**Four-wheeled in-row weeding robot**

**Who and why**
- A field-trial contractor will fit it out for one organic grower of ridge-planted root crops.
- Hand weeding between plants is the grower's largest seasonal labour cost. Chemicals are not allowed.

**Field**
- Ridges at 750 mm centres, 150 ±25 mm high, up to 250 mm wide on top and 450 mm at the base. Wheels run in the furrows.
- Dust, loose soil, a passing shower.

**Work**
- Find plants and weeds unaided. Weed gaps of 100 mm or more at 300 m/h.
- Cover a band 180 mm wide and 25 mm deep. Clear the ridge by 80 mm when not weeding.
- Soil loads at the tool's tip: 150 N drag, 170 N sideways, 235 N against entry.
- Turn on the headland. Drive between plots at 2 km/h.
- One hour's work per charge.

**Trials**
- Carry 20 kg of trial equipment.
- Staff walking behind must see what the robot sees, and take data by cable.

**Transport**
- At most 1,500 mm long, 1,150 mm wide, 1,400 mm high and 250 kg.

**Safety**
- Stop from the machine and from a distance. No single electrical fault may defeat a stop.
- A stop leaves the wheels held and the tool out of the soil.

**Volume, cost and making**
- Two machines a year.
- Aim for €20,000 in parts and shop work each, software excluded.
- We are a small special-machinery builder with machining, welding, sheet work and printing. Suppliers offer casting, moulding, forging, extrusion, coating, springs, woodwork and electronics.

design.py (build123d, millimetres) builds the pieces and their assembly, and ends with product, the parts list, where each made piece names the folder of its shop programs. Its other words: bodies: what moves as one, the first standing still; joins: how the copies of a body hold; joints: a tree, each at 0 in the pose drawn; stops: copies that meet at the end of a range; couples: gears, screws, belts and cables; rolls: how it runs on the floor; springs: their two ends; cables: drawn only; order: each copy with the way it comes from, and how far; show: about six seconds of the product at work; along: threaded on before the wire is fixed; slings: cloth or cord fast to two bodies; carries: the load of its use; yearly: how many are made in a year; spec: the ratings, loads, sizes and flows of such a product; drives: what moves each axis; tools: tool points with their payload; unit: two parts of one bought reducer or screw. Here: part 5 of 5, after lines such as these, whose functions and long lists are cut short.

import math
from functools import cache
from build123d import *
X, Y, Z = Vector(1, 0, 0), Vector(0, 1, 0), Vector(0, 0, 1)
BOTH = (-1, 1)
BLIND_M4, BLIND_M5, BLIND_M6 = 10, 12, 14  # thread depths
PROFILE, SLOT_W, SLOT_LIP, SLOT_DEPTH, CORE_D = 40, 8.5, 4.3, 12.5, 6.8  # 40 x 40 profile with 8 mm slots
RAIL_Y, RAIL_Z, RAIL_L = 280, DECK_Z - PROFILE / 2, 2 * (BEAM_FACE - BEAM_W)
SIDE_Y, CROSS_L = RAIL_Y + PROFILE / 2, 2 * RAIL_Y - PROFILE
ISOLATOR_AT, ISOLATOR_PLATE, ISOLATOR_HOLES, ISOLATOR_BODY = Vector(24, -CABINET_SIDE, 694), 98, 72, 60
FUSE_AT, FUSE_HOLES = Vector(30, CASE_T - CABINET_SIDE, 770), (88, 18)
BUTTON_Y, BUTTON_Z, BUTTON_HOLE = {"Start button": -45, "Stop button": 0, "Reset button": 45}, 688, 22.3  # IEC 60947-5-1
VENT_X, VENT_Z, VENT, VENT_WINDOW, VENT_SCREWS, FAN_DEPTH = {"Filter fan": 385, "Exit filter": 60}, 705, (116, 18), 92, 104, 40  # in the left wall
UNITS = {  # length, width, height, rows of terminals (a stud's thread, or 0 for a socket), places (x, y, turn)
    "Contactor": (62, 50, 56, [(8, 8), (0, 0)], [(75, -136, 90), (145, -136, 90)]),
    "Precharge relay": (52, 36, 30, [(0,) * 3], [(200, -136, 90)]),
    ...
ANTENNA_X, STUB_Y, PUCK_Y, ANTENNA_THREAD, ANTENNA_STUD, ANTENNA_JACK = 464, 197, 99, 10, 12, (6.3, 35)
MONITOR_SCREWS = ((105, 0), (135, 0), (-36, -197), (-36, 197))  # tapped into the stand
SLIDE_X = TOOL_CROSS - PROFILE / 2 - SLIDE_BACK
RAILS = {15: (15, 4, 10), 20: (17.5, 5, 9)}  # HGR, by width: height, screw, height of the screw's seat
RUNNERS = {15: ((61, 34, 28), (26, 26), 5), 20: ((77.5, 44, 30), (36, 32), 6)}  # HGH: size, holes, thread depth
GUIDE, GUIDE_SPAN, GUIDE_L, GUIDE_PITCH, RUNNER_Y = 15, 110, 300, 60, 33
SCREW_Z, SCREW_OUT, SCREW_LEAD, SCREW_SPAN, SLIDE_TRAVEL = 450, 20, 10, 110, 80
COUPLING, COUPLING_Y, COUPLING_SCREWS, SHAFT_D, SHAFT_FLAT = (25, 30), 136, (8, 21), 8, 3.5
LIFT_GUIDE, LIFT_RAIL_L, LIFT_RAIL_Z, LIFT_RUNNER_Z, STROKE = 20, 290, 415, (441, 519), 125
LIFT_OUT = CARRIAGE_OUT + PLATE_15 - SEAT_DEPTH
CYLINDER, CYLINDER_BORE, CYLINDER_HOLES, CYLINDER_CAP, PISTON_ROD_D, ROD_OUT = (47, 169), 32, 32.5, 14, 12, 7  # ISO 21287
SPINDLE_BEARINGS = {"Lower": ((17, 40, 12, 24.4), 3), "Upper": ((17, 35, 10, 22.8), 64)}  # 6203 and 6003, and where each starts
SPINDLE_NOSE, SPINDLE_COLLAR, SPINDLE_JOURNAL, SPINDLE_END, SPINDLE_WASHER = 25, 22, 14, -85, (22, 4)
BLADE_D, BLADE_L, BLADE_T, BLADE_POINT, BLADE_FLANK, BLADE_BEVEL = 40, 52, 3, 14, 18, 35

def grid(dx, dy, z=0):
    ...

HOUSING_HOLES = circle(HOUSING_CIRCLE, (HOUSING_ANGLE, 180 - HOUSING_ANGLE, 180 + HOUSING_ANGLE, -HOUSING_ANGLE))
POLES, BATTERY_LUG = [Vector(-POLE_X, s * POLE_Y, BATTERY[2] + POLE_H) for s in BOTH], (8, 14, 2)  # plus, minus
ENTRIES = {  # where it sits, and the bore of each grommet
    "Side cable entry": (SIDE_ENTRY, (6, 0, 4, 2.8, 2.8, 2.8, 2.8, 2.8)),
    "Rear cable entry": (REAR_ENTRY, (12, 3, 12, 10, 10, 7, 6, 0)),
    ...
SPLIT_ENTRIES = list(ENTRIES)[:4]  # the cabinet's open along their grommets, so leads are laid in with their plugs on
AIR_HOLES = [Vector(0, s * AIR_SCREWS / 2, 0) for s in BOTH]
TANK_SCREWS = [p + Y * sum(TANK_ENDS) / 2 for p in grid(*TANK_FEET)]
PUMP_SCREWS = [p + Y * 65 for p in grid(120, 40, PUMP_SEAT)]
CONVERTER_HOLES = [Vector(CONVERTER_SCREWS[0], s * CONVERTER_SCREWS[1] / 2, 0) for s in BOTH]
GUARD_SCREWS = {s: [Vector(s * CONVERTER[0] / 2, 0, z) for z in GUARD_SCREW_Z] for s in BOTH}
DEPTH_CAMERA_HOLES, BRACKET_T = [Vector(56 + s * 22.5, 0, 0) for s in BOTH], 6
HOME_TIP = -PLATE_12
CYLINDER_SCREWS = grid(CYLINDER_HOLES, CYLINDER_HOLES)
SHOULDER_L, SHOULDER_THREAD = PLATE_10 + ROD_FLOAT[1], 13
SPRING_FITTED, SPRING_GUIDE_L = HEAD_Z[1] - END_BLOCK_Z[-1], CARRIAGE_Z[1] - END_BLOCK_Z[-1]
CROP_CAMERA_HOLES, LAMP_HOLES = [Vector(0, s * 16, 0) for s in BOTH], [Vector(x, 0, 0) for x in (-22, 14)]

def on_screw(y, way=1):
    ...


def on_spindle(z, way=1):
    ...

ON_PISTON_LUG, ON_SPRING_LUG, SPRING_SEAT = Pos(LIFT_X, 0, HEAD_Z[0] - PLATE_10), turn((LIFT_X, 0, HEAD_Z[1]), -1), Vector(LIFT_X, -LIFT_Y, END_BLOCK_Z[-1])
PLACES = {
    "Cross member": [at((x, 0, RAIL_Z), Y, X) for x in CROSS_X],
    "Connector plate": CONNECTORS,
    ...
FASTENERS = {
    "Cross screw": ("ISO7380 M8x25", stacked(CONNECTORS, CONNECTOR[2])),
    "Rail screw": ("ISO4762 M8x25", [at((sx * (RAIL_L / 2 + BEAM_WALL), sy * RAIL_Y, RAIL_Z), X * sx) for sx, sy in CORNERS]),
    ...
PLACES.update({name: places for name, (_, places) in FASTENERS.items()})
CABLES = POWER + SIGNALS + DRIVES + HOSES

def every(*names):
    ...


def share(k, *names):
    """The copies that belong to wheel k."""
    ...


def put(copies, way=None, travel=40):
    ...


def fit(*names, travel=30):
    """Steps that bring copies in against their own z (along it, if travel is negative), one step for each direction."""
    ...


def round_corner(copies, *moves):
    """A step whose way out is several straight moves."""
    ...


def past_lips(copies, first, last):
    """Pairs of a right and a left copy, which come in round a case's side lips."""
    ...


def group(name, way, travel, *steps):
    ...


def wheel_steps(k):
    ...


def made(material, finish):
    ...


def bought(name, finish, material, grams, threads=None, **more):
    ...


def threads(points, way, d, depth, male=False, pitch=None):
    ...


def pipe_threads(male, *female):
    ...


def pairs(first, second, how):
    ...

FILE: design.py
ORIGIN = [(0, 0, 0)]
SHEET_ALU, BAR_ALU, PROFILE_ALU = made("aluminium 5052-H32", "aluminium"), made("aluminium 6061-T6", "aluminium"), made("aluminium 6063-T6", "aluminium")
GALVANISED, STAINLESS, CASE_STEEL = made("galvanised steel DX51D", "zinc steel"), made("stainless steel 303", "stainless steel"), made("steel DC01", "#e4e8ea paint")
GREY_RUBBER, BLACK_RUBBER, PRINTED = made("rubber EPDM", "#77797e rubber"), made("rubber EPDM", "black rubber"), made("PA12", "black plastic")
MADE = {
    **dict.fromkeys(("Cross member", "Upper rail", "Front beam", "Rear beam", "Bearer", "Right post", "Left post", "Crossbar"), PROFILE_ALU),
    **dict.fromkeys(("Leg", "Corner gusset", "Shelf gusset", "Mirrored shelf gusset", "Hold-down bar", "Skirt batten", "Skirt clamp", "Deck", "Compressor stand",
                     "Converter tray", "Converter guard", "Camera plate", "Mounting plate", "Post bar", "Foot bar", "Monitor plate", "Centre post", "Slide brace",
                     "Mirrored slide brace"), SHEET_ALU),
    **dict.fromkeys(("Bearing housing", "Slide plate", "Carriage spacer", "Carriage plate", "Nut block", "Pillow block", "Servo plate", "End plate", "End block",
                     "Head plate", "Spring lug", "Spindle housing", "Seal cap", "Spindle sleeve"), BAR_ALU),
    **dict.fromkeys(("Side rail", "Side strip", "Knee shim"), GALVANISED),
    **dict.fromkeys(("Knee plate", "Mirrored knee plate"), made("steel DC01", "black paint")),
    **dict.fromkeys(("Bearing spacer", "Drive spacer", "Axle washer", "Spindle washer", "Spindle spacer"), STAINLESS),
    **dict.fromkeys(("Cabinet", "Cabinet front", "Cabinet rear", "Cabinet lid", "Valve box", "Valve box base", "Valve box roof", "Valve box lid", "Gland plate",
                     "Gland plate rim"), CASE_STEEL),
    **dict.fromkeys(("Outer skirt", "Middle skirt", "Rear skirt"), GREY_RUBBER),
    **dict.fromkeys(("Cable flap", "Front band", "Side band"), made("rubber EPDM", "#a4adb8 rubber")),
    **dict.fromkeys(("Side skirt", "Corner strap", "Bumper", "Keyboard mat", "Gland plate gasket"), BLACK_RUBBER),
    **dict.fromkeys(("Cabinet gasket", "Valve box gasket"), made("foam", "black foam")),
    **dict.fromkeys(("Camera bracket", "Camera fork", "Cable saddle"), PRINTED),
    **dict.fromkeys(("Axle", "Hub"), made("alloy steel 42CrMo4", "zinc steel")),
    "Shelf": made("plywood", "plywood"),
    "Film hood": made("PET", "clear"),
    "Controller board": made("FR4", "green plastic"),
    "Piston lug": made("mild steel S235", "zinc steel"),
    "Spring guide": made("acetal (POM)", "white plastic"),
    "Lift spring": made("spring steel", "zinc steel"),
    "Spindle": made("stainless steel 420", "stainless steel"),
    "Blade": made("wear steel 450 HB", "blackened steel"),
}
GEARMOTOR = "brushless motor 24 V 250 W 3000 rpm with right-angle gear 100:1, hollow shaft 25, spring-applied brake, encoder 500 lines, IP65"
WHEEL, SCREEN = "tiller wheel 4.00-8, chevron tyre on steel rim, 4 x 110", "rainproof monitor 25 inch 12 V 25 W on its stand, with sealed plugs, IP54"
ISOLATOR, STOP = "battery isolator 48 V 275 A", "emergency stop button 22 mm 24 V, two break contacts"
START, RESET = (f"{colour} push button 22 mm 24 V" for colour in ("green", "blue"))
BALL_SCREW, SERVO_MOTOR = "ball screw 12 x 10 with flanged nut and wipers, ends machined", "servo motor 24 V 180 W 0.57 Nm 3000 rpm with encoder, 57 mm flange, shaft 8, IP65"
AIR_CYLINDER = "compact air cylinder ISO 21287 32 x 125, cushioned, with rod wiper, female M8 and two reed switches"
CUTTER = "brushless motor 24 V 400 W 1.27 Nm 3000 rpm with Hall sensors and bevel gear 3:1, hollow shaft 14, IP65"
UNIT_KINDS = {
    "Contactor": ("contactor 24 V coil 4 W, 200 A, with mirror contact, M8 studs", "black plastic", 430),
    "Precharge relay": ("precharge relay 24 V 1 W with resistor 2.2 ohm 50 W and sense output", "aluminium", 110),
    "Fuse block": ("fuse block 32 V 250 A with studs: switched and permanent plus bar, minus bar, 9 fused ways", "black plastic", 750),
    "Wheel driver": ("dual brushless driver 60 V 2 x 30 A, CAN", "aluminium", 450), "Servo driver": ("servo driver 48 V 20 A, CAN", "aluminium", 220),
    "Cutter driver": ("brushless driver 48 V 40 A, CAN", "aluminium", 290), "Logic converter": ("DC converter 24 V to 5 V 25 W", "aluminium", 120),
    "Satellite receiver": ("RTK satellite receiver with inertial unit 5 V 2 W", "blue plastic", 110), "Router": ("4G router 5 V 5 W", "dark grey plastic", 130),
    "Computer": ("vision computer 12 V 40 W with CAN, passively cooled", "black paint", 1300),
    "Safety relay": ("two-channel safety relay 24 V 2 W, force-guided contacts, two outputs of 6 A, automatic reset", "#f2c21e plastic", 200)}
BOUGHT = {
    "Beam plug": bought("tube plug 80 x 50", "black plastic", "HDPE", 18),
    **dict.fromkeys(("Rail slot nut", "Cross slot nut"), bought("slot nut 8 M6", "zinc steel", "steel", 13, threads([(0, 0, 2 - SLOT_LIP)], -Z, 6, 8))),
    "Connector plate": bought("standard connector plate for slot 8, M8", "zinc steel", "steel", 6),
    **dict.fromkeys(("Leg rivet nut", "Gusset rivet nut", "Knee rivet nut"), bought("flush rivet nut M8", "zinc steel", "steel", 5, threads(ORIGIN, Z, 8, 14))),
    **dict.fromkeys(("Skirt rivet nut", "Brim rivet nut"), bought("flush rivet nut M5", "zinc steel", "steel", 1.6, threads(ORIGIN, Z, 5, 11))),
    **dict.fromkeys(("Top rivet nut", "Deck rivet nut"), bought("flush rivet nut M6", "zinc steel", "steel", 3, threads(ORIGIN, Z, 6, 12))),
    "Post rivet nut": bought("flush rivet nut M4", "zinc steel", "steel", 1.2, threads(ORIGIN, Z, 4, 10)),
    "Antenna rivet nut": bought("flush rivet nut M10 x 1", "zinc steel", "steel", 7, threads(ORIGIN, Z, ANTENNA_THREAD, 16, pitch=1)),
    "Bearer sleeve": bought("spacer sleeve 6.6 x 10 x 27", "zinc steel", "steel", 9),
    "Brim spacer": bought("spacer 5.5 x 12 x 4", "aluminium", "aluminium", 1),
    **dict.fromkeys(("Large washer", "Saddle washer"), bought("large washer ISO 7093 M6", "stainless steel", "stainless steel", 2.8)),
    "Lid washer": {"bought": "NYLON M5"},
    "Wall washer": {"bought": "NYLON M4"},
    "Slide washer": {"bought": "ISO7089 M6", "finish": "zinc steel"},
    "Wheel washer": {"bought": "ISO7089 M12", "finish": "zinc steel"},
    "Piston washer": bought("large washer ISO 7093 M8", "stainless steel", "stainless steel", 6),
    **{f"{name} bearing {ring} ring": {"bought": f"BEARING {size}"}
       for name, size in (("Wheel", 6205), ("Screw", 6000), ("Lower spindle", 6203), ("Upper spindle", 6003)) for ring in ("inner", "outer")},
    "Wheel seal": bought("double-lip shaft seal 32 x 52 x 7", "black rubber", "rubber NBR", 15),
    "Spindle seal": bought("double-lip shaft seal 22 x 35 x 7", "black rubber", "rubber NBR", 7),
    "Key": bought("parallel key DIN 6885 A 8 x 7 x 50", "steel", "steel", 21),
    "Spindle key": bought("parallel key DIN 6885 A 5 x 5 x 25", "steel", "steel", 5),
    "Gearmotor": bought(GEARMOTOR, "dark grey paint", "aluminium", 5600, threads(HOUSING_HOLES, -Z, 8, 18)),
    "Gearmotor hollow shaft": bought(GEARMOTOR, "steel", "steel", 400),
    "Locking assembly": bought("keyless locking assembly 25 x 50 with eight screws, 380 Nm", "steel", "steel", 240),
    "Rim": bought(WHEEL, "#a9b9cb paint", "steel", 1900),
    "Tyre": bought(WHEEL, "#37373b rubber", "rubber NR", 3100),
    "Tyre valve": bought(WHEEL, "black rubber", "rubber EPDM", 5),
    "Battery box": bought("battery box, group 24", "black plastic", "PP", 650),
    "Battery lid": bought("vented lid for a group 24 battery box", "black plastic", "PP", 400),
    "Battery": bought("sealed lead-acid battery 12 V 75 Ah", "dark grey plastic", "ABS", 23000, threads(POLES, -Z, 8, 12)),
    "Terminal fuse": bought("battery terminal fuse 58 V 250 A with lug 35 mm2 M8", "red plastic", "copper", 40),
    "Battery lug": bought("cable lug 35 mm2 M8", "copper", "copper", 20),
    "Earth lug": bought("tinned earth ring terminal 4 mm2 M5, sealed over with contact grease", "zinc steel", "copper", 2),
    "Earth washer": bought("serrated washer DIN 6798 A M5", "stainless steel", "stainless steel", 0.3),
    **{name + part: bought("split cable entry frame with 8 slit grommets, IP65", "dark grey rubber", "TPE", grams) for name in SPLIT_ENTRIES for part, grams in (("", 55), (" clasp", 40))},
    "Valve cable entry": bought("cable gland plate with 8 membrane grommets, IP65", "dark grey rubber", "TPE", 80),
    **{name: bought(kind, "#d4d6d8 plastic", "ABS", grams, threads(grid(VENT_SCREWS, VENT_SCREWS), Z, 4, 9))
       for name, kind, grams in (("Filter fan", "filter fan 24 V 5 W, 60 m3/h, with gasket, IP54", 300), ("Exit filter", "exit filter with gasket, IP54", 90))},
    "Charging socket": bought("charging socket 24 V 30 A, M22, with cap, IP67", "black plastic", "PA6", 45, threads(ORIGIN, -Z, 22, 14, True, 1)),
    "Silencer": bought("plug-in exhaust silencer 8 mm", "black plastic", "HDPE", 4),
    **{name: bought(kind, finish, "aluminium", grams) for name, (kind, finish, grams) in UNIT_KINDS.items()},
    "Isolator": bought(ISOLATOR, "#f2c21e plastic", "PA6", 380, threads(grid(ISOLATOR_HOLES, ISOLATOR_HOLES), Z, 4, 8)),
    "Isolator knob": bought(ISOLATOR, "#8e1f2c plastic", "PA6", 60),
    "Main fuse": bought("fuse holder with slow fuse 32 V 200 A", "black plastic", "PA6", 120, threads(grid(*FUSE_HOLES), Z, 4, 9)),
    **{name: bought(kind, finish, "zinc", 45, threads(ORIGIN, -Z, 22, 14, True, 1))
       for name, kind, finish in zip(BUTTON_Y, (START, STOP, RESET), ("chrome", "#f2c21e paint", "chrome"))},
    "Start button cap": bought(START, "#14704c plastic", "PA6", 3),
    "Stop button cap": bought(STOP, "#e0302c plastic", "PA6", 10),
    "Reset button cap": bought(RESET, "#2c4aa8 plastic", "PA6", 3),
    "Button nut": bought("panel nut M22 x 1", "black plastic", "PA6", 3, threads(ORIGIN, Z, 22, 5, pitch=1)),
    "Monitor": bought(SCREEN, "#34373f plastic", "ABS", 2600, threads(MONITOR_SCREWS, Z, 5, 12)),
    "Screen": bought(SCREEN, "black plastic", "glass", 900),
    **{name: bought(kind, "black plastic", "ASA", grams, threads(ORIGIN, -Z, ANTENNA_THREAD, ANTENNA_STUD, True, 1))
       for name, kind, grams in (("Stub antenna", "4G stub antenna", 40), ("Satellite antenna", "multi-band satellite antenna", 170), ("Correction antenna", "RTK radio antenna", 90))},
    "Depth camera": bought("time-of-flight depth camera USB 5 V 3 W", "dark grey paint", "aluminium", 75, threads(DEPTH_CAMERA_HOLES, -Z, 3, 6)),
    "Radio stop": bought("radio stop receiver 24 V 1 W, two break contacts", "#e0303c plastic", "ABS", 25),
    "Plate grommet": bought("rubber grommet 3 x 7, 1.5 mm wall", "black rubber", "rubber EPDM", 0.3),
    "Air unit": bought("filter-regulator G1/8 with pressure sensor and dump valve 24 V 2 W", "aluminium", "aluminium", 480, threads(AIR_HOLES, Z, 4, 9)),
    "Lift valve": bought("5/2 solenoid valve G1/8 24 V 2 W, spring return, two throttles", "aluminium", "aluminium", 220, threads(AIR_HOLES, Z, 4, 9)),
    "Keyboard": bought("washable wireless keyboard, IP67", "#2c3038 plastic", "ABS", 480),
    "Mouse": bought("washable wireless mouse, IP67", "#34373f plastic", "ABS", 95),
    "Inverter": bought("sealed inverter 24 V to 230 V 2000 W, 4000 W for 5 s, with residual-current breaker, IP65", "#8a8d92 paint", "aluminium", 5200),
    "Air tank": bought("air receiver 6 litres 10 bar with check valve, drain and handle", "black paint", "steel", 5500,
                       threads(TANK_SCREWS, Z, 6, 12) + threads(PUMP_SCREWS, -Z, 6, 8) + pipe_threads("riser")),
    "Pump": bought("oil-free compressor 230 V 750 W input, 8 bar", "stainless steel", "steel", 8400),
    "Manifold": bought("air manifold G1/4 with safety valve 9 bar", "aluminium", "aluminium", 300, pipe_threads(None, "riser", "switch", "regulator")),
    "Pressure switch": bought("pressure switch 230 V 16 A, 6 to 8 bar, with unloader valve", "#2c2f36 plastic", "ABS", 400, pipe_threads("switch")),
    "Regulator": bought("air regulator G1/4 with gauge", "black plastic", "ABS", 300, pipe_threads("regulator", "coupler")),
    "Air coupler": bought("quick coupler G1/4 for 8 mm hose", "#1e7fd0 plastic", "PA6", 40, pipe_threads("coupler")),
    "Converter": bought("potted DC converter 24 V to 12 V 200 W, IP67", "#5a5e66 paint", "aluminium", 1300,
                        threads(CONVERTER_HOLES, Z, 5, 10) + [t for s in BOTH for t in threads(GUARD_SCREWS[s], X * -s, 4, 9)]),
    "Guide rail": bought("linear guide rail HGR15 x 300, corrosion-proofed", "steel", "steel", 435),
    "Lift rail": bought("linear guide rail HGR20 x 290, corrosion-proofed, with hole caps", "steel", "steel", 640),
    **{name: bought(kind, "steel", "steel", grams, threads(grid(*RUNNERS[rail][1], RUNNERS[rail][0][2]), -Z, RAILS[rail][1], RUNNERS[rail][2]))
       for name, kind, rail, grams in (("Runner", "linear ball guide block HGH15CA with wipers", GUIDE, 180),
                                       ("Lift runner", "linear ball guide block HGH20CA with wipers and grease nipple", LIFT_GUIDE, 300))},
    "Bellows": bought("folded way cover 176 x 48, 25 to 195 long, coated polyester", "black rubber", "fabric", 70),
    "Home switch": bought("inductive switch M8 24 V, flush, 4 mm on all metals, with lock nut", "stainless steel", "stainless steel", 20, threads(ORIGIN, -Z, 8, -HOME_TIP, True, 1)),
    "Ball screw": bought(BALL_SCREW, "steel", "steel", 230),
    "Ball nut": bought(BALL_SCREW, "steel", "steel", 130),
    "Servo": bought(SERVO_MOTOR, "black paint", "aluminium", 1050),
    "Servo shaft": bought(SERVO_MOTOR, "steel", "steel", 25),
    "Coupling": bought("flexible shaft coupling 8 x 8", "aluminium", "aluminium", 30, threads([(0, -SHAFT_D / 2, z) for z in COUPLING_SCREWS], -Y, 4, 8.5)),
    "Cylinder": bought(AIR_CYLINDER, "aluminium", "aluminium", 520, threads([p + Z * CYLINDER[1] for p in CYLINDER_SCREWS], -Z, 6, BLIND_M6)),
    "Piston rod": bought(AIR_CYLINDER, "chrome", "stainless steel", 170, threads([Z * -ROD_OUT], Z, 8, BLIND_M6)),
    "Piston screw": bought("shoulder screw ISO 7379 10 x 10, M8", "blackened steel", "steel", 20, threads(ORIGIN, -Z, 8, SHOULDER_THREAD, True)),
    "Cutter motor": bought(CUTTER, "black paint", "aluminium", 2180),
    "Cutter motor shaft": bought(CUTTER, "steel", "steel", 120),
    "Crop camera": bought("sealed crop camera 12 V 4 W with lens", "black paint", "aluminium", 300, threads(CROP_CAMERA_HOLES, -Z, 4, 8)),
    "Lamp": bought("LED bar lamp 24 V 10 W", "aluminium", "aluminium", 180, threads(LAMP_HOLES, -Z, 4, 8)),
    **{name: {"bought": kind, "finish": "zinc steel"} for name, (kind, _) in FASTENERS.items()},
}

RIVET_NUTS = ("Leg rivet nut", "Gusset rivet nut", "Knee rivet nut", "Skirt rivet nut", "Top rivet nut")
LID_WASHERS, WALL_WASHERS, LARGE_WASHERS, POST_BARS, FOOT_BARS = (every(name) for name in ("Lid washer", "Wall washer", "Large washer", "Post bar", "Foot bar"))
SADDLE_PARTS = every("Cable saddle"), every("Saddle washer")
WHEELS = ("front right wheel", "front left wheel", "rear right wheel", "rear left wheel")
TURNING = ("Wheel bearing inner ring", "Bearing spacer", "Axle", "Drive spacer", "Key", "Gearmotor hollow shaft", "Axle washer", "Axle screw", "Hub", "Wheel stud",
           "Locking assembly", "Rim", "Tyre", "Tyre valve", "Wheel washer", "Wheel nut")
SET_SCREWS, SPINDLE_RINGS = every("Set screw"), {ring: [f"{name} spindle bearing {ring} ring-1" for name in SPINDLE_BEARINGS] for ring in ("inner", "outer")}
SCREW_BEARINGS = [list(rings) for rings in zip(every("Screw bearing inner ring"), every("Screw bearing outer ring"))]
SCREW_AXIS, SPINDLE_AXIS = list(on_screw(0).position), list(on_spindle(0).position)
BLADE_TIP = list(on_spindle(SPINDLE_END - BLADE_L).position)

product = {
    "name": "In-row weeding robot",
    "yearly": 2,
    "pieces": {**{name: {"folder": name.lower().replace(" ", "_").replace("-", "_"), **how} for name, how in MADE.items()}, **BOUGHT},
    "bodies": {
        "frame": [],
        **{wheel: share(k, *TURNING) for k, wheel in enumerate(WHEELS)},
        "ball screw": every("Ball screw", "Screw bearing inner ring", "Servo shaft", "Coupling", "Set screw"),
        "carriage": every("Runner", "Carriage spacer", "Carriage plate", "Runner screw", "Ball nut", "Ball nut screw", "Nut block", "Nut block screw", "Lift rail", "Lift rail screw",
                          "End block", "End block screw", "Cylinder", "Cylinder screw", "Spring guide", "Spring guide screw", "Lift spring"),
        "tool head": every("Lift runner", "Head plate", "Head plate screw", "Piston rod", "Piston washer", "Piston screw", "Piston lug", "Piston lug screw", "Spring lug", "Spring lug screw",
                           "Spindle housing", "Height screw", "Seal cap", "Seal cap screw", "Spindle seal", "Cutter motor", "Cutter motor screw") + SPINDLE_RINGS["outer"],
        "spindle": every("Spindle", "Spindle spacer", "Spindle sleeve", "Spindle key", "Cutter motor shaft", "Spindle washer", "Spindle screw",
                         "Blade", "Blade screw") + SPINDLE_RINGS["inner"],
    },
    "joins": [
        *pairs("Beam plug", every("Front beam", "Rear beam"), "press"),
        *(join for name in RIVET_NUTS for join in pairs(name, every("Front beam", "Rear beam"), "crimp")),
        *pairs("Deck rivet nut", "Rear beam", "crimp"), *pairs(every("Antenna rivet nut", "Brim rivet nut"), "Crossbar", "crimp"), *pairs("Post rivet nut", "Centre post", "crimp"),
        *(join for first, second in (
            ("Wheel bearing outer ring", "Bearing housing"), ("Wheel bearing inner ring", "Axle"), ("Wheel seal", "Bearing housing"), ("Key", "Axle"), ("Tyre valve", "Rim"),
            ("Screw bearing outer ring", "Pillow block"), ("Screw bearing inner ring", "Ball screw"), (SPINDLE_RINGS["outer"], "Spindle housing"),
            (SPINDLE_RINGS["inner"], "Spindle"), ("Spindle seal", "Seal cap"), ("Spindle sleeve", "Spindle"), ("Spindle key", "Spindle"),
            ("Silencer", "Valve cable entry"), ("Earth stud", "Deck"),
            ("Cabinet clinch nut", "Cabinet"), ("Rear clinch nut", "Cabinet rear"), ("Base clinch nut", "Valve box base"),
            ("Plate standoff", "Cabinet"), ("Lid standoff", ["Cabinet-1"] * 6 + every("Cabinet rear", "Cabinet front")), ("Board standoff", "Mounting plate"),
            ("Valve box clinch nut", "Valve box"), ("Valve box standoff", ["Valve box-1"] * 6 + every("Valve box base", "Valve box roof")),
            ("Deck clinch nut", "Deck"), ("Stand clinch nut", "Compressor stand"))
          for join in pairs(first, second, "press")),
        *pairs("Locking assembly", "Axle", "press"), *pairs("Locking assembly", "Hub", "press"),
        # Threadlocker on the screws that turn; all other screws without a lock nut get it too, with no join of their own
        *pairs("Axle screw", "Axle", "glue"), *pairs(every("Spindle screw", "Blade screw"), "Spindle", "glue"), *pairs("Set screw", "Coupling", "glue"),
        *pairs("Plate grommet", "Gland plate", "snap"),
        *pairs(every("Right post", "Left post"), "Crossbar", "weld"),  # TIG
        *pairs(every("Cabinet front", "Cabinet rear"), "Cabinet", "weld"), *pairs(every("Valve box base", "Valve box roof"), "Valve box", "weld"),  # TIG
        *(join for first, second in (
            ("Cabinet gasket", "Cabinet"), ("Valve box gasket", "Valve box"), ("Cable flap", "Cabinet"), ("Front band", "Cabinet front"), ("Side band", "Cabinet"),
            ("Corner strap", "Right post"), ("Radio stop", "Corner strap"), ("Film hood", "Converter guard"), ("Bumper", "Pillow block"),
            ("Bellows", every("End plate", "Servo plate")), ("Bellows", "Carriage plate"), ("Keyboard mat", "Valve box roof"), ("Gland plate gasket", "Gland plate"))
          for join in pairs(first, second, "glue")),  # self-adhesive, or taped on
        *pairs("Battery lid", "Battery box", "rests"), ["Keyboard-1", "Keyboard mat-1", "rests"], ["Mouse-1", "Film hood-1", "rests"],
    ],
    "joints": [
        *({"name": wheel, "type": "hinge", "on": "frame", "moves": wheel, "at": list(place.position), "axis": [0, 1, 0]} for wheel, place in zip(WHEELS, PLACES["Tyre"])),
        {"name": "tool slide", "type": "slide", "on": "frame", "moves": "carriage", "at": [SLIDE_X, 0, SCREW_Z], "axis": [0, 1, 0], "range": [-SLIDE_TRAVEL, SLIDE_TRAVEL]},
        {"name": "ball screw", "type": "hinge", "on": "frame", "moves": "ball screw", "at": SCREW_AXIS, "axis": [0, 1, 0]},
        {"name": "tool lift", "type": "slide", "on": "carriage", "moves": "tool head", "at": [SLIDE_X - LIFT_OUT, 0, LIFT_RAIL_Z], "axis": [0, 0, -1], "range": [0, STROKE]},
        {"name": "cutter", "type": "hinge", "on": "tool head", "moves": "spindle", "at": SPINDLE_AXIS, "axis": [0, 0, -1]},
    ],
    "stops": [
        {"joint": "tool slide", "at": -SLIDE_TRAVEL, "between": ["Nut block-1", "Bumper-1"]},
        {"joint": "tool slide", "at": SLIDE_TRAVEL, "between": ["Ball nut-1", "Bumper-2"]},
        *({"joint": "tool lift", "at": end, "between": ["Piston rod-1", "Cylinder-1"]} for end in (0, STROKE)),
    ],
    "couples": [{"follows": "ball screw", "drive": "tool slide", "ratio": -360 / SCREW_LEAD, "between": ["Ball screw-1", "Ball nut-1"], "unit": True}],
    "springs": [{"copy": "Lift spring-1", "from": ["carriage", list(SPRING_SEAT)], "to": ["tool head", list(SPRING_SEAT + Z * SPRING_FITTED)]}],
    "slings": [[bellows, "frame", "carriage"] for bellows in every("Bellows")],
    "rolls": {"along": [1, 0, 0], "wheels": [[wheel, tyre] for wheel, tyre in zip(WHEELS, every("Tyre"))]},
    "drives": [  # wheels: 0.8 Nm x 100 at 85 %; slide: 0.57 Nm on a lead of 10 at 85 %; lift: 6 bar on the piston's rod side and on its full face; cutter: 1.27 Nm x 3 at 90 %
        *({"joint": wheel, "by": share(k, "Gearmotor", "Gearmotor hollow shaft"), "rated": 68, "peak": 120, "speed": 180, "brake": True} for k, wheel in enumerate(WHEELS)),
        {"joint": "tool slide", "by": ["Servo-1", "Servo shaft-1"], "rated": 304, "peak": 500, "speed": 300},
        {"joint": "tool lift", "by": ["Cylinder-1", "Piston rod-1"], "rated": 415, "peak": 480, "speed": 530},
        {"joint": "cutter", "by": ["Cutter motor-1", "Cutter motor shaft-1"], "rated": 3.4, "peak": 6.8, "speed": 6000},
    ],
    "tools": [{"on": "Blade-1", "at": BLADE_TIP, "payload_kg": 1}],  # soil and stems that cling to the head
    "carries": [{"on": ["Deck-1"], "newtons": 200}],  # trial equipment
    # Supply rails
    #   24 V, 200 A: two 12 V batteries in series, each with a 250 A fuse on its plus pole > isolator > slow main fuse > fuse block, all on 35 mm2.
    #   Its permanent bar feeds the 12 V converter (15 A fuse), the 5 V converter (with the safety relay) and the board (5 A each), and takes the charging socket (30 A).
    #   24 V drives: main fuse > two contactors in series > switched bar > wheel drivers (2 x 60 A, 10 mm2), cutter driver (40 A, 6 mm2),
    #   servo driver (20 A, 2.5 mm2), inverter (125 A slow, 25 mm2). With every motor at its rating the batteries give 134 A; the compressor's start adds 130 A for 0.3 s.
    #   12 V, 16 A: converter > computer (with both cameras and the satellite receiver) and monitor.
    #   5 V, 5 A: logic converter > router. The board has its own 5 V regulator.
    #   230 V, 8.7 A (95 A from the batteries): inverter > pressure switch > compressor (3.5 A), three cores with earth. The inverter's earth is bonded to a stud of its own in the deck.
    # Drivers and inputs
    #   Wheel motors, brakes and encoders: one hybrid cable each from the front and rear wheel drivers; the board switches the brakes' 24 V.
    #   Slide servo with encoder: servo driver. Cutter motor with Hall sensors: cutter driver. The four drivers and the board hang on the computer's CAN ports.
    #   Board outputs: both contactor coils, precharge, brakes, lamps, lift valve, dump valve; the fan runs whenever the board has power.
    #   Board inputs: start and reset, home switch, two reed switches, air pressure, both stop channels, the mirror contacts and the switched bar's voltage.
    #   Start: contactor 1 closes at no load, the precharge relay bridges contactor 2 until the bar has 90 % of the batteries' voltage, then contactor 2 closes.
    #   Stop: the stop button and the radio stop each break two channels, one to each relay inside the safety relay. Through both relays' contacts in series
    #   its first output feeds the board's supply for coil 1, the brakes and the valves, its second that for coil 2. They close again only if both relays fell.
    #   The drives lose their supply, the brakes fall in, the air is dumped and the spring lifts the tool. Reset is refused unless both channels fell and both mirror contacts closed.
    "cables": CABLES,
    "order": [
        put(every("Cross member")), put(every("Cross slot nut"), Y, CROSS_L), *fit("Connector plate", "Cross screw"),
        put(every("Upper rail"), X, RAIL_L), put(every("Rail slot nut"), X, RAIL_L),  # the cross screws are then tightened through the rails' holes
        put("Front beam-1", X), put("Rear beam-1", -X), *fit("Rail screw", travel=110), *fit(*RIVET_NUTS, "Deck rivet nut", travel=-20), *fit("Beam plug"),
        put(every("Leg"), -Z), *fit("Leg screw"), put(every("Corner gusset")[:2], X), put(every("Corner gusset")[2:], -X), *fit("Gusset bolt", "Gusset screw", "Gusset nut", travel=24),
        *fit("Knee shim", "Knee plate", "Mirrored knee plate", "Knee rail screw", "Knee leg screw", "Knee beam bolt"), *fit("Knee nut", travel=110),
        *group("tool unit", -Z, 320,
               put("Slide plate-1"), put(every("Slide brace", "Mirrored slide brace"), X), *fit("Brace plate screw"),
               *fit("Guide rail", "Guide rail screw"), put(every("Runner")[2:], -Y, 240), put(every("Runner")[:2], -Y, 180),
               *group("screw drive", -X, 50,
                      put(every("Ball screw", "Ball nut")), put("Nut block-1", -Y, 160), *fit("Ball nut screw"),
                      *(step for k, s in enumerate(BOTH)
                        for step in group(f"pillow {k + 1}", Y * s, 60, put(f"Pillow block-{k + 1}"), put(SCREW_BEARINGS[k], Y * -s), put(f"Bumper-{k + 1}", Y * -s))),
                      put("Coupling-1", Y), put(SET_SCREWS[0], -X)),
               *fit("Pillow screw", travel=55), *fit("Servo plate", "Servo plate screw"), put(every("Servo", "Servo shaft"), Y), *fit("Servo screw", travel=110), put(SET_SCREWS[1], -X),
               *fit("End plate", "End plate screw"), *fit("Home switch", "Carriage spacer", travel=50),
               *group("carriage", -X, 40, put("Carriage plate-1"), put(every("End block"), -X), *fit("End block screw")),
               *fit("Runner screw", "Nut block screw"), put(every("Bellows"), -X, 120), *fit("Lift rail", "Lift rail screw"), put("Lift runner-1", Z, 170), put("Lift runner-2", Z, 90),
               *fit("Head plate", "Head plate screw"), put(every("Cylinder", "Piston rod"), -X, 70), *fit("Cylinder screw"),
               put("Piston washer-1", -Z), put("Piston lug-1", -Z), *fit("Piston lug screw", "Piston screw"),
               *fit("Spring guide", "Spring guide screw", "Lift spring", travel=290), *fit("Spring lug", "Spring lug screw"),
               *group("cutter", -X, 60,
                      put("Spindle housing-1"),
                      *group("spindle", -Z, 150,
                             put("Spindle-1"), put("Spindle sleeve-1", Z, 170), *group("seal cap", Z, 170, put("Seal cap-1"), put("Spindle seal-1", -Z)),
                             put([rings[0] for rings in SPINDLE_RINGS.values()], Z, 150), put("Spindle spacer-1", Z, 140), put([rings[1] for rings in SPINDLE_RINGS.values()], Z, 90),
                             *fit("Spindle key")),
                      *fit("Seal cap screw"), put(every("Cutter motor", "Cutter motor shaft"), Z, 80), *fit("Cutter motor screw", "Spindle washer", "Spindle screw", travel=80),
                      *fit("Blade", "Blade screw")),
               *fit("Height screw", travel=100)),
        *fit("Slide washer", "Slide screw", "Brace screw"), *(put(some[:-1], -Z, 30) for some in SADDLE_PARTS), *fit("Saddle screw"),
        *group("crop camera", -Z, 60, put("Camera plate-1"), put(every("Crop camera", "Lamp"), -Z), *fit("Camera screw")), *fit("Camera plate screw"),
        *fit("Side rail", "Side rail screw", "Side rail nut"), *fit("Side skirt", "Side strip", travel=-30), *fit("Side skirt screw", "Side skirt nut"),
        *(step for k in range(4) for step in wheel_steps(k)),
        *group("rear deck", Z, 40,
               put("Deck-1"), *fit("Deck clinch nut", "Inverter", "Inverter screw"), put("Earth stud-1", -Z), *fit("Earth washer", "Earth lug", "Earth nut"),
               *group("compressor", Z, 120, put("Compressor stand-1"), *fit("Stand clinch nut", travel=10),
                      *fit("Air tank", "Tank screw"), put("Pump-1", Y, 150), *fit("Pump screw", travel=20), put("Manifold-1", Z, 15), put("Pressure switch-1", Z, 15),
                      put("Regulator-1", -Y), put("Air coupler-1", -Y)),
               *fit("Stand screw")),
        *fit("Deck screw"), put(FOOT_BARS[:2], Z),
        *group("valve box", Z, 50,
               put("Valve box-1"), *fit("Valve box clinch nut", travel=40), put("Valve box base-1", -Z), put("Valve box roof-1", Z), *fit("Base clinch nut", travel=40),
               *fit("Valve box standoff", travel=-10), *fit("Air unit", "Lift valve", travel=130), put(WALL_WASHERS[4:], X),
               *fit("Valve screw", "Gland plate gasket", "Gland plate", "Gland plate rim", "Gland plate screw"), put("Plate grommet-1", -Y, 10),
               *fit("Valve cable entry", "Valve entry screw", "Silencer", "Valve box gasket")),
        *(step for some in (FOOT_BARS[2:], LARGE_WASHERS[4:], every("Valve box screw")) for step in past_lips(some, Z * 45, X * -150)),
        *fit("Valve box nut", "Valve box lid"), put(LID_WASHERS[8:16], -X), *fit("Valve box lid screw"),
        *group("converter", Z, 40, put("Converter tray-1"), *fit("Converter", "Converter screw"), put("Converter guard-1", -Y, 120), *fit("Guard screw")), *fit("Tray screw"),
        *(put(f"{name}-{k + 1}", Y * s * side) for name, side in (("Shelf gusset", 1), ("Mirrored shelf gusset", -1)) for k, s in enumerate(BOTH)),
        *fit("Shelf top bolt", "Shelf foot bolt", "Shelf foot nut"), put("Shelf-1", -Y, 210), put("Shelf-2", Y, 210), *fit("Shelf screw"),
        *(put(some[-1], -Z, 30) for some in SADDLE_PARTS), *fit("Shelf saddle screw", travel=40), *fit("Bearer"), put(every("Bearer sleeve"), Z),
        *group("cabinet", Z, 40,
               put("Cabinet-1"), put("Cabinet front-1", X), put("Cabinet rear-1", -X), *fit("Cabinet clinch nut", "Rear clinch nut", travel=40),
               *fit("Plate standoff", "Lid standoff", travel=-10), *(put(every(name, name + " clasp"), ENTRIES[name][0].z_dir) for name in SPLIT_ENTRIES), *fit("Entry screw"),
               *fit(*VENT_X, "Charging socket", travel=60), *fit("Vent screw"),
               *group("plate", Z, 220, put("Mounting plate-1"), *fit("Board standoff", "Controller board", "Board screw")), *fit("Plate screw"),
               put(every("Isolator", "Isolator knob"), -Y, 70), *fit("Isolator screw", travel=50), round_corner(["Main fuse-1"], Y * 60, X * 30, Z * 80),
               put(WALL_WASHERS[:4], -Y), *fit("Fuse screw"),
               *(put(every(name, name + " cap"), X, 50) for name in BUTTON_Y), *fit("Button nut", travel=50),
               put(every(*UNITS), Z, 220), *fit("Unit screw", "Cabinet gasket")),
        put(LARGE_WASHERS[:4], Z), *fit("Cabinet screw", travel=50), put(POST_BARS[:2], X), *fit("Brim spacer"),
        *group("antenna frame", X, 60,
               put("Crossbar-1"), put("Right post-1", -Y), put("Left post-1", Y), *fit("Antenna rivet nut", "Brim rivet nut", travel=-20),
               *group("centre post", X, 30, put("Centre post-1"), *fit("Post rivet nut", travel=-20)), *fit("Brim top screw"),
               *fit("Stub antenna", "Satellite antenna", "Correction antenna", travel=50), put(every("Camera bracket", "Camera fork"), X), *fit("Bracket screw", travel=100),
               put("Depth camera-1", -Z, 20), *fit("Depth camera screw")),
        *fit("Post screw", "Brim foot screw"), *past_lips(POST_BARS[2:], X * -30, Z * 170), *past_lips([f"Post nut-{k}" for k in (1, 4, 2, 5, 3, 6)], X * -30, Z * 170),
        round_corner(every("Brim nut"), X * -60, Z * 170),
        {"group": "lid", "steps": [put("Cabinet lid-1"), put(every("Monitor", "Screen"), Z), put("Monitor plate-1", -Z), put(LID_WASHERS[16:], -Z),
                                   *fit("Monitor screw", "Monitor foot screw")]},
        round_corner(["@lid"], Z * 20, X * -48, Z * 130, Y * 600),  # it comes off with the antenna frame in place
        *(step for some in (LID_WASHERS, every("Lid screw")) for step in (put(some[:7], Z, 70), round_corner(some[7:8], Z * 40, Y * 100, X * 100))),
        put(every("Cable flap", "Side band"), -Y), put("Front band-1", X), put("Corner strap-1", X - Y), *fit("Radio stop"),
        *fit("Battery box", "Battery", travel=200), *fit("Hold-down bar"), *fit("Hold-down rod", travel=270),
        *fit("Hold-down nut", "Terminal fuse", "Battery lug", "Terminal bolt"), *fit("Battery lid", travel=80),
        put("Skirt batten-1", X), put(every("Outer skirt", "Middle skirt"), X), *fit("Skirt clamp", "Front skirt screw"),
        put("Rear skirt-1", -X), put("Skirt batten-2", -X), *fit("Rear skirt screw"), *fit("Film hood", travel=340), *fit("Keyboard mat", "Keyboard", "Mouse"),
    ],
    "show": [
        {"move": {"roll": 250}, "seconds": 1.5, "steady": True},
        {"move": {"tool slide": 70, "cutter": 360}, "seconds": 0.7},
        {"move": {"tool lift": STROKE, "cutter": 1440}, "seconds": 0.6},
        {"move": {"tool lift": 0, "cutter": 2160}, "seconds": 0.5},
        {"move": {"roll": 450, "tool slide": -70, "cutter": 2880}, "seconds": 1.3},
        {"move": {"tool lift": STROKE, "cutter": 3960}, "seconds": 0.6},
        {"move": {"tool lift": 0, "cutter": 4680}, "seconds": 0.5},
        {"move": {"roll": 650, "tool slide": 0}, "seconds": 1.3},
    ],
    "spec": {
        "grams": 216000,
        "volts": 24,
        "loads": [  # the soil's drag, side thrust and resistance to the plunge; the cylinder's full force; a wheel's peak torque
            *({"on": "Blade-1", "newtons": newtons, "way": list(way), "at": BLADE_TIP} for newtons, way in ((150, -X), (170, Y), (235, Z))),
            {"joint": "tool lift", "newtons": 480}, {"joint": WHEELS[0], "newton_metres": 120}],
    },
}
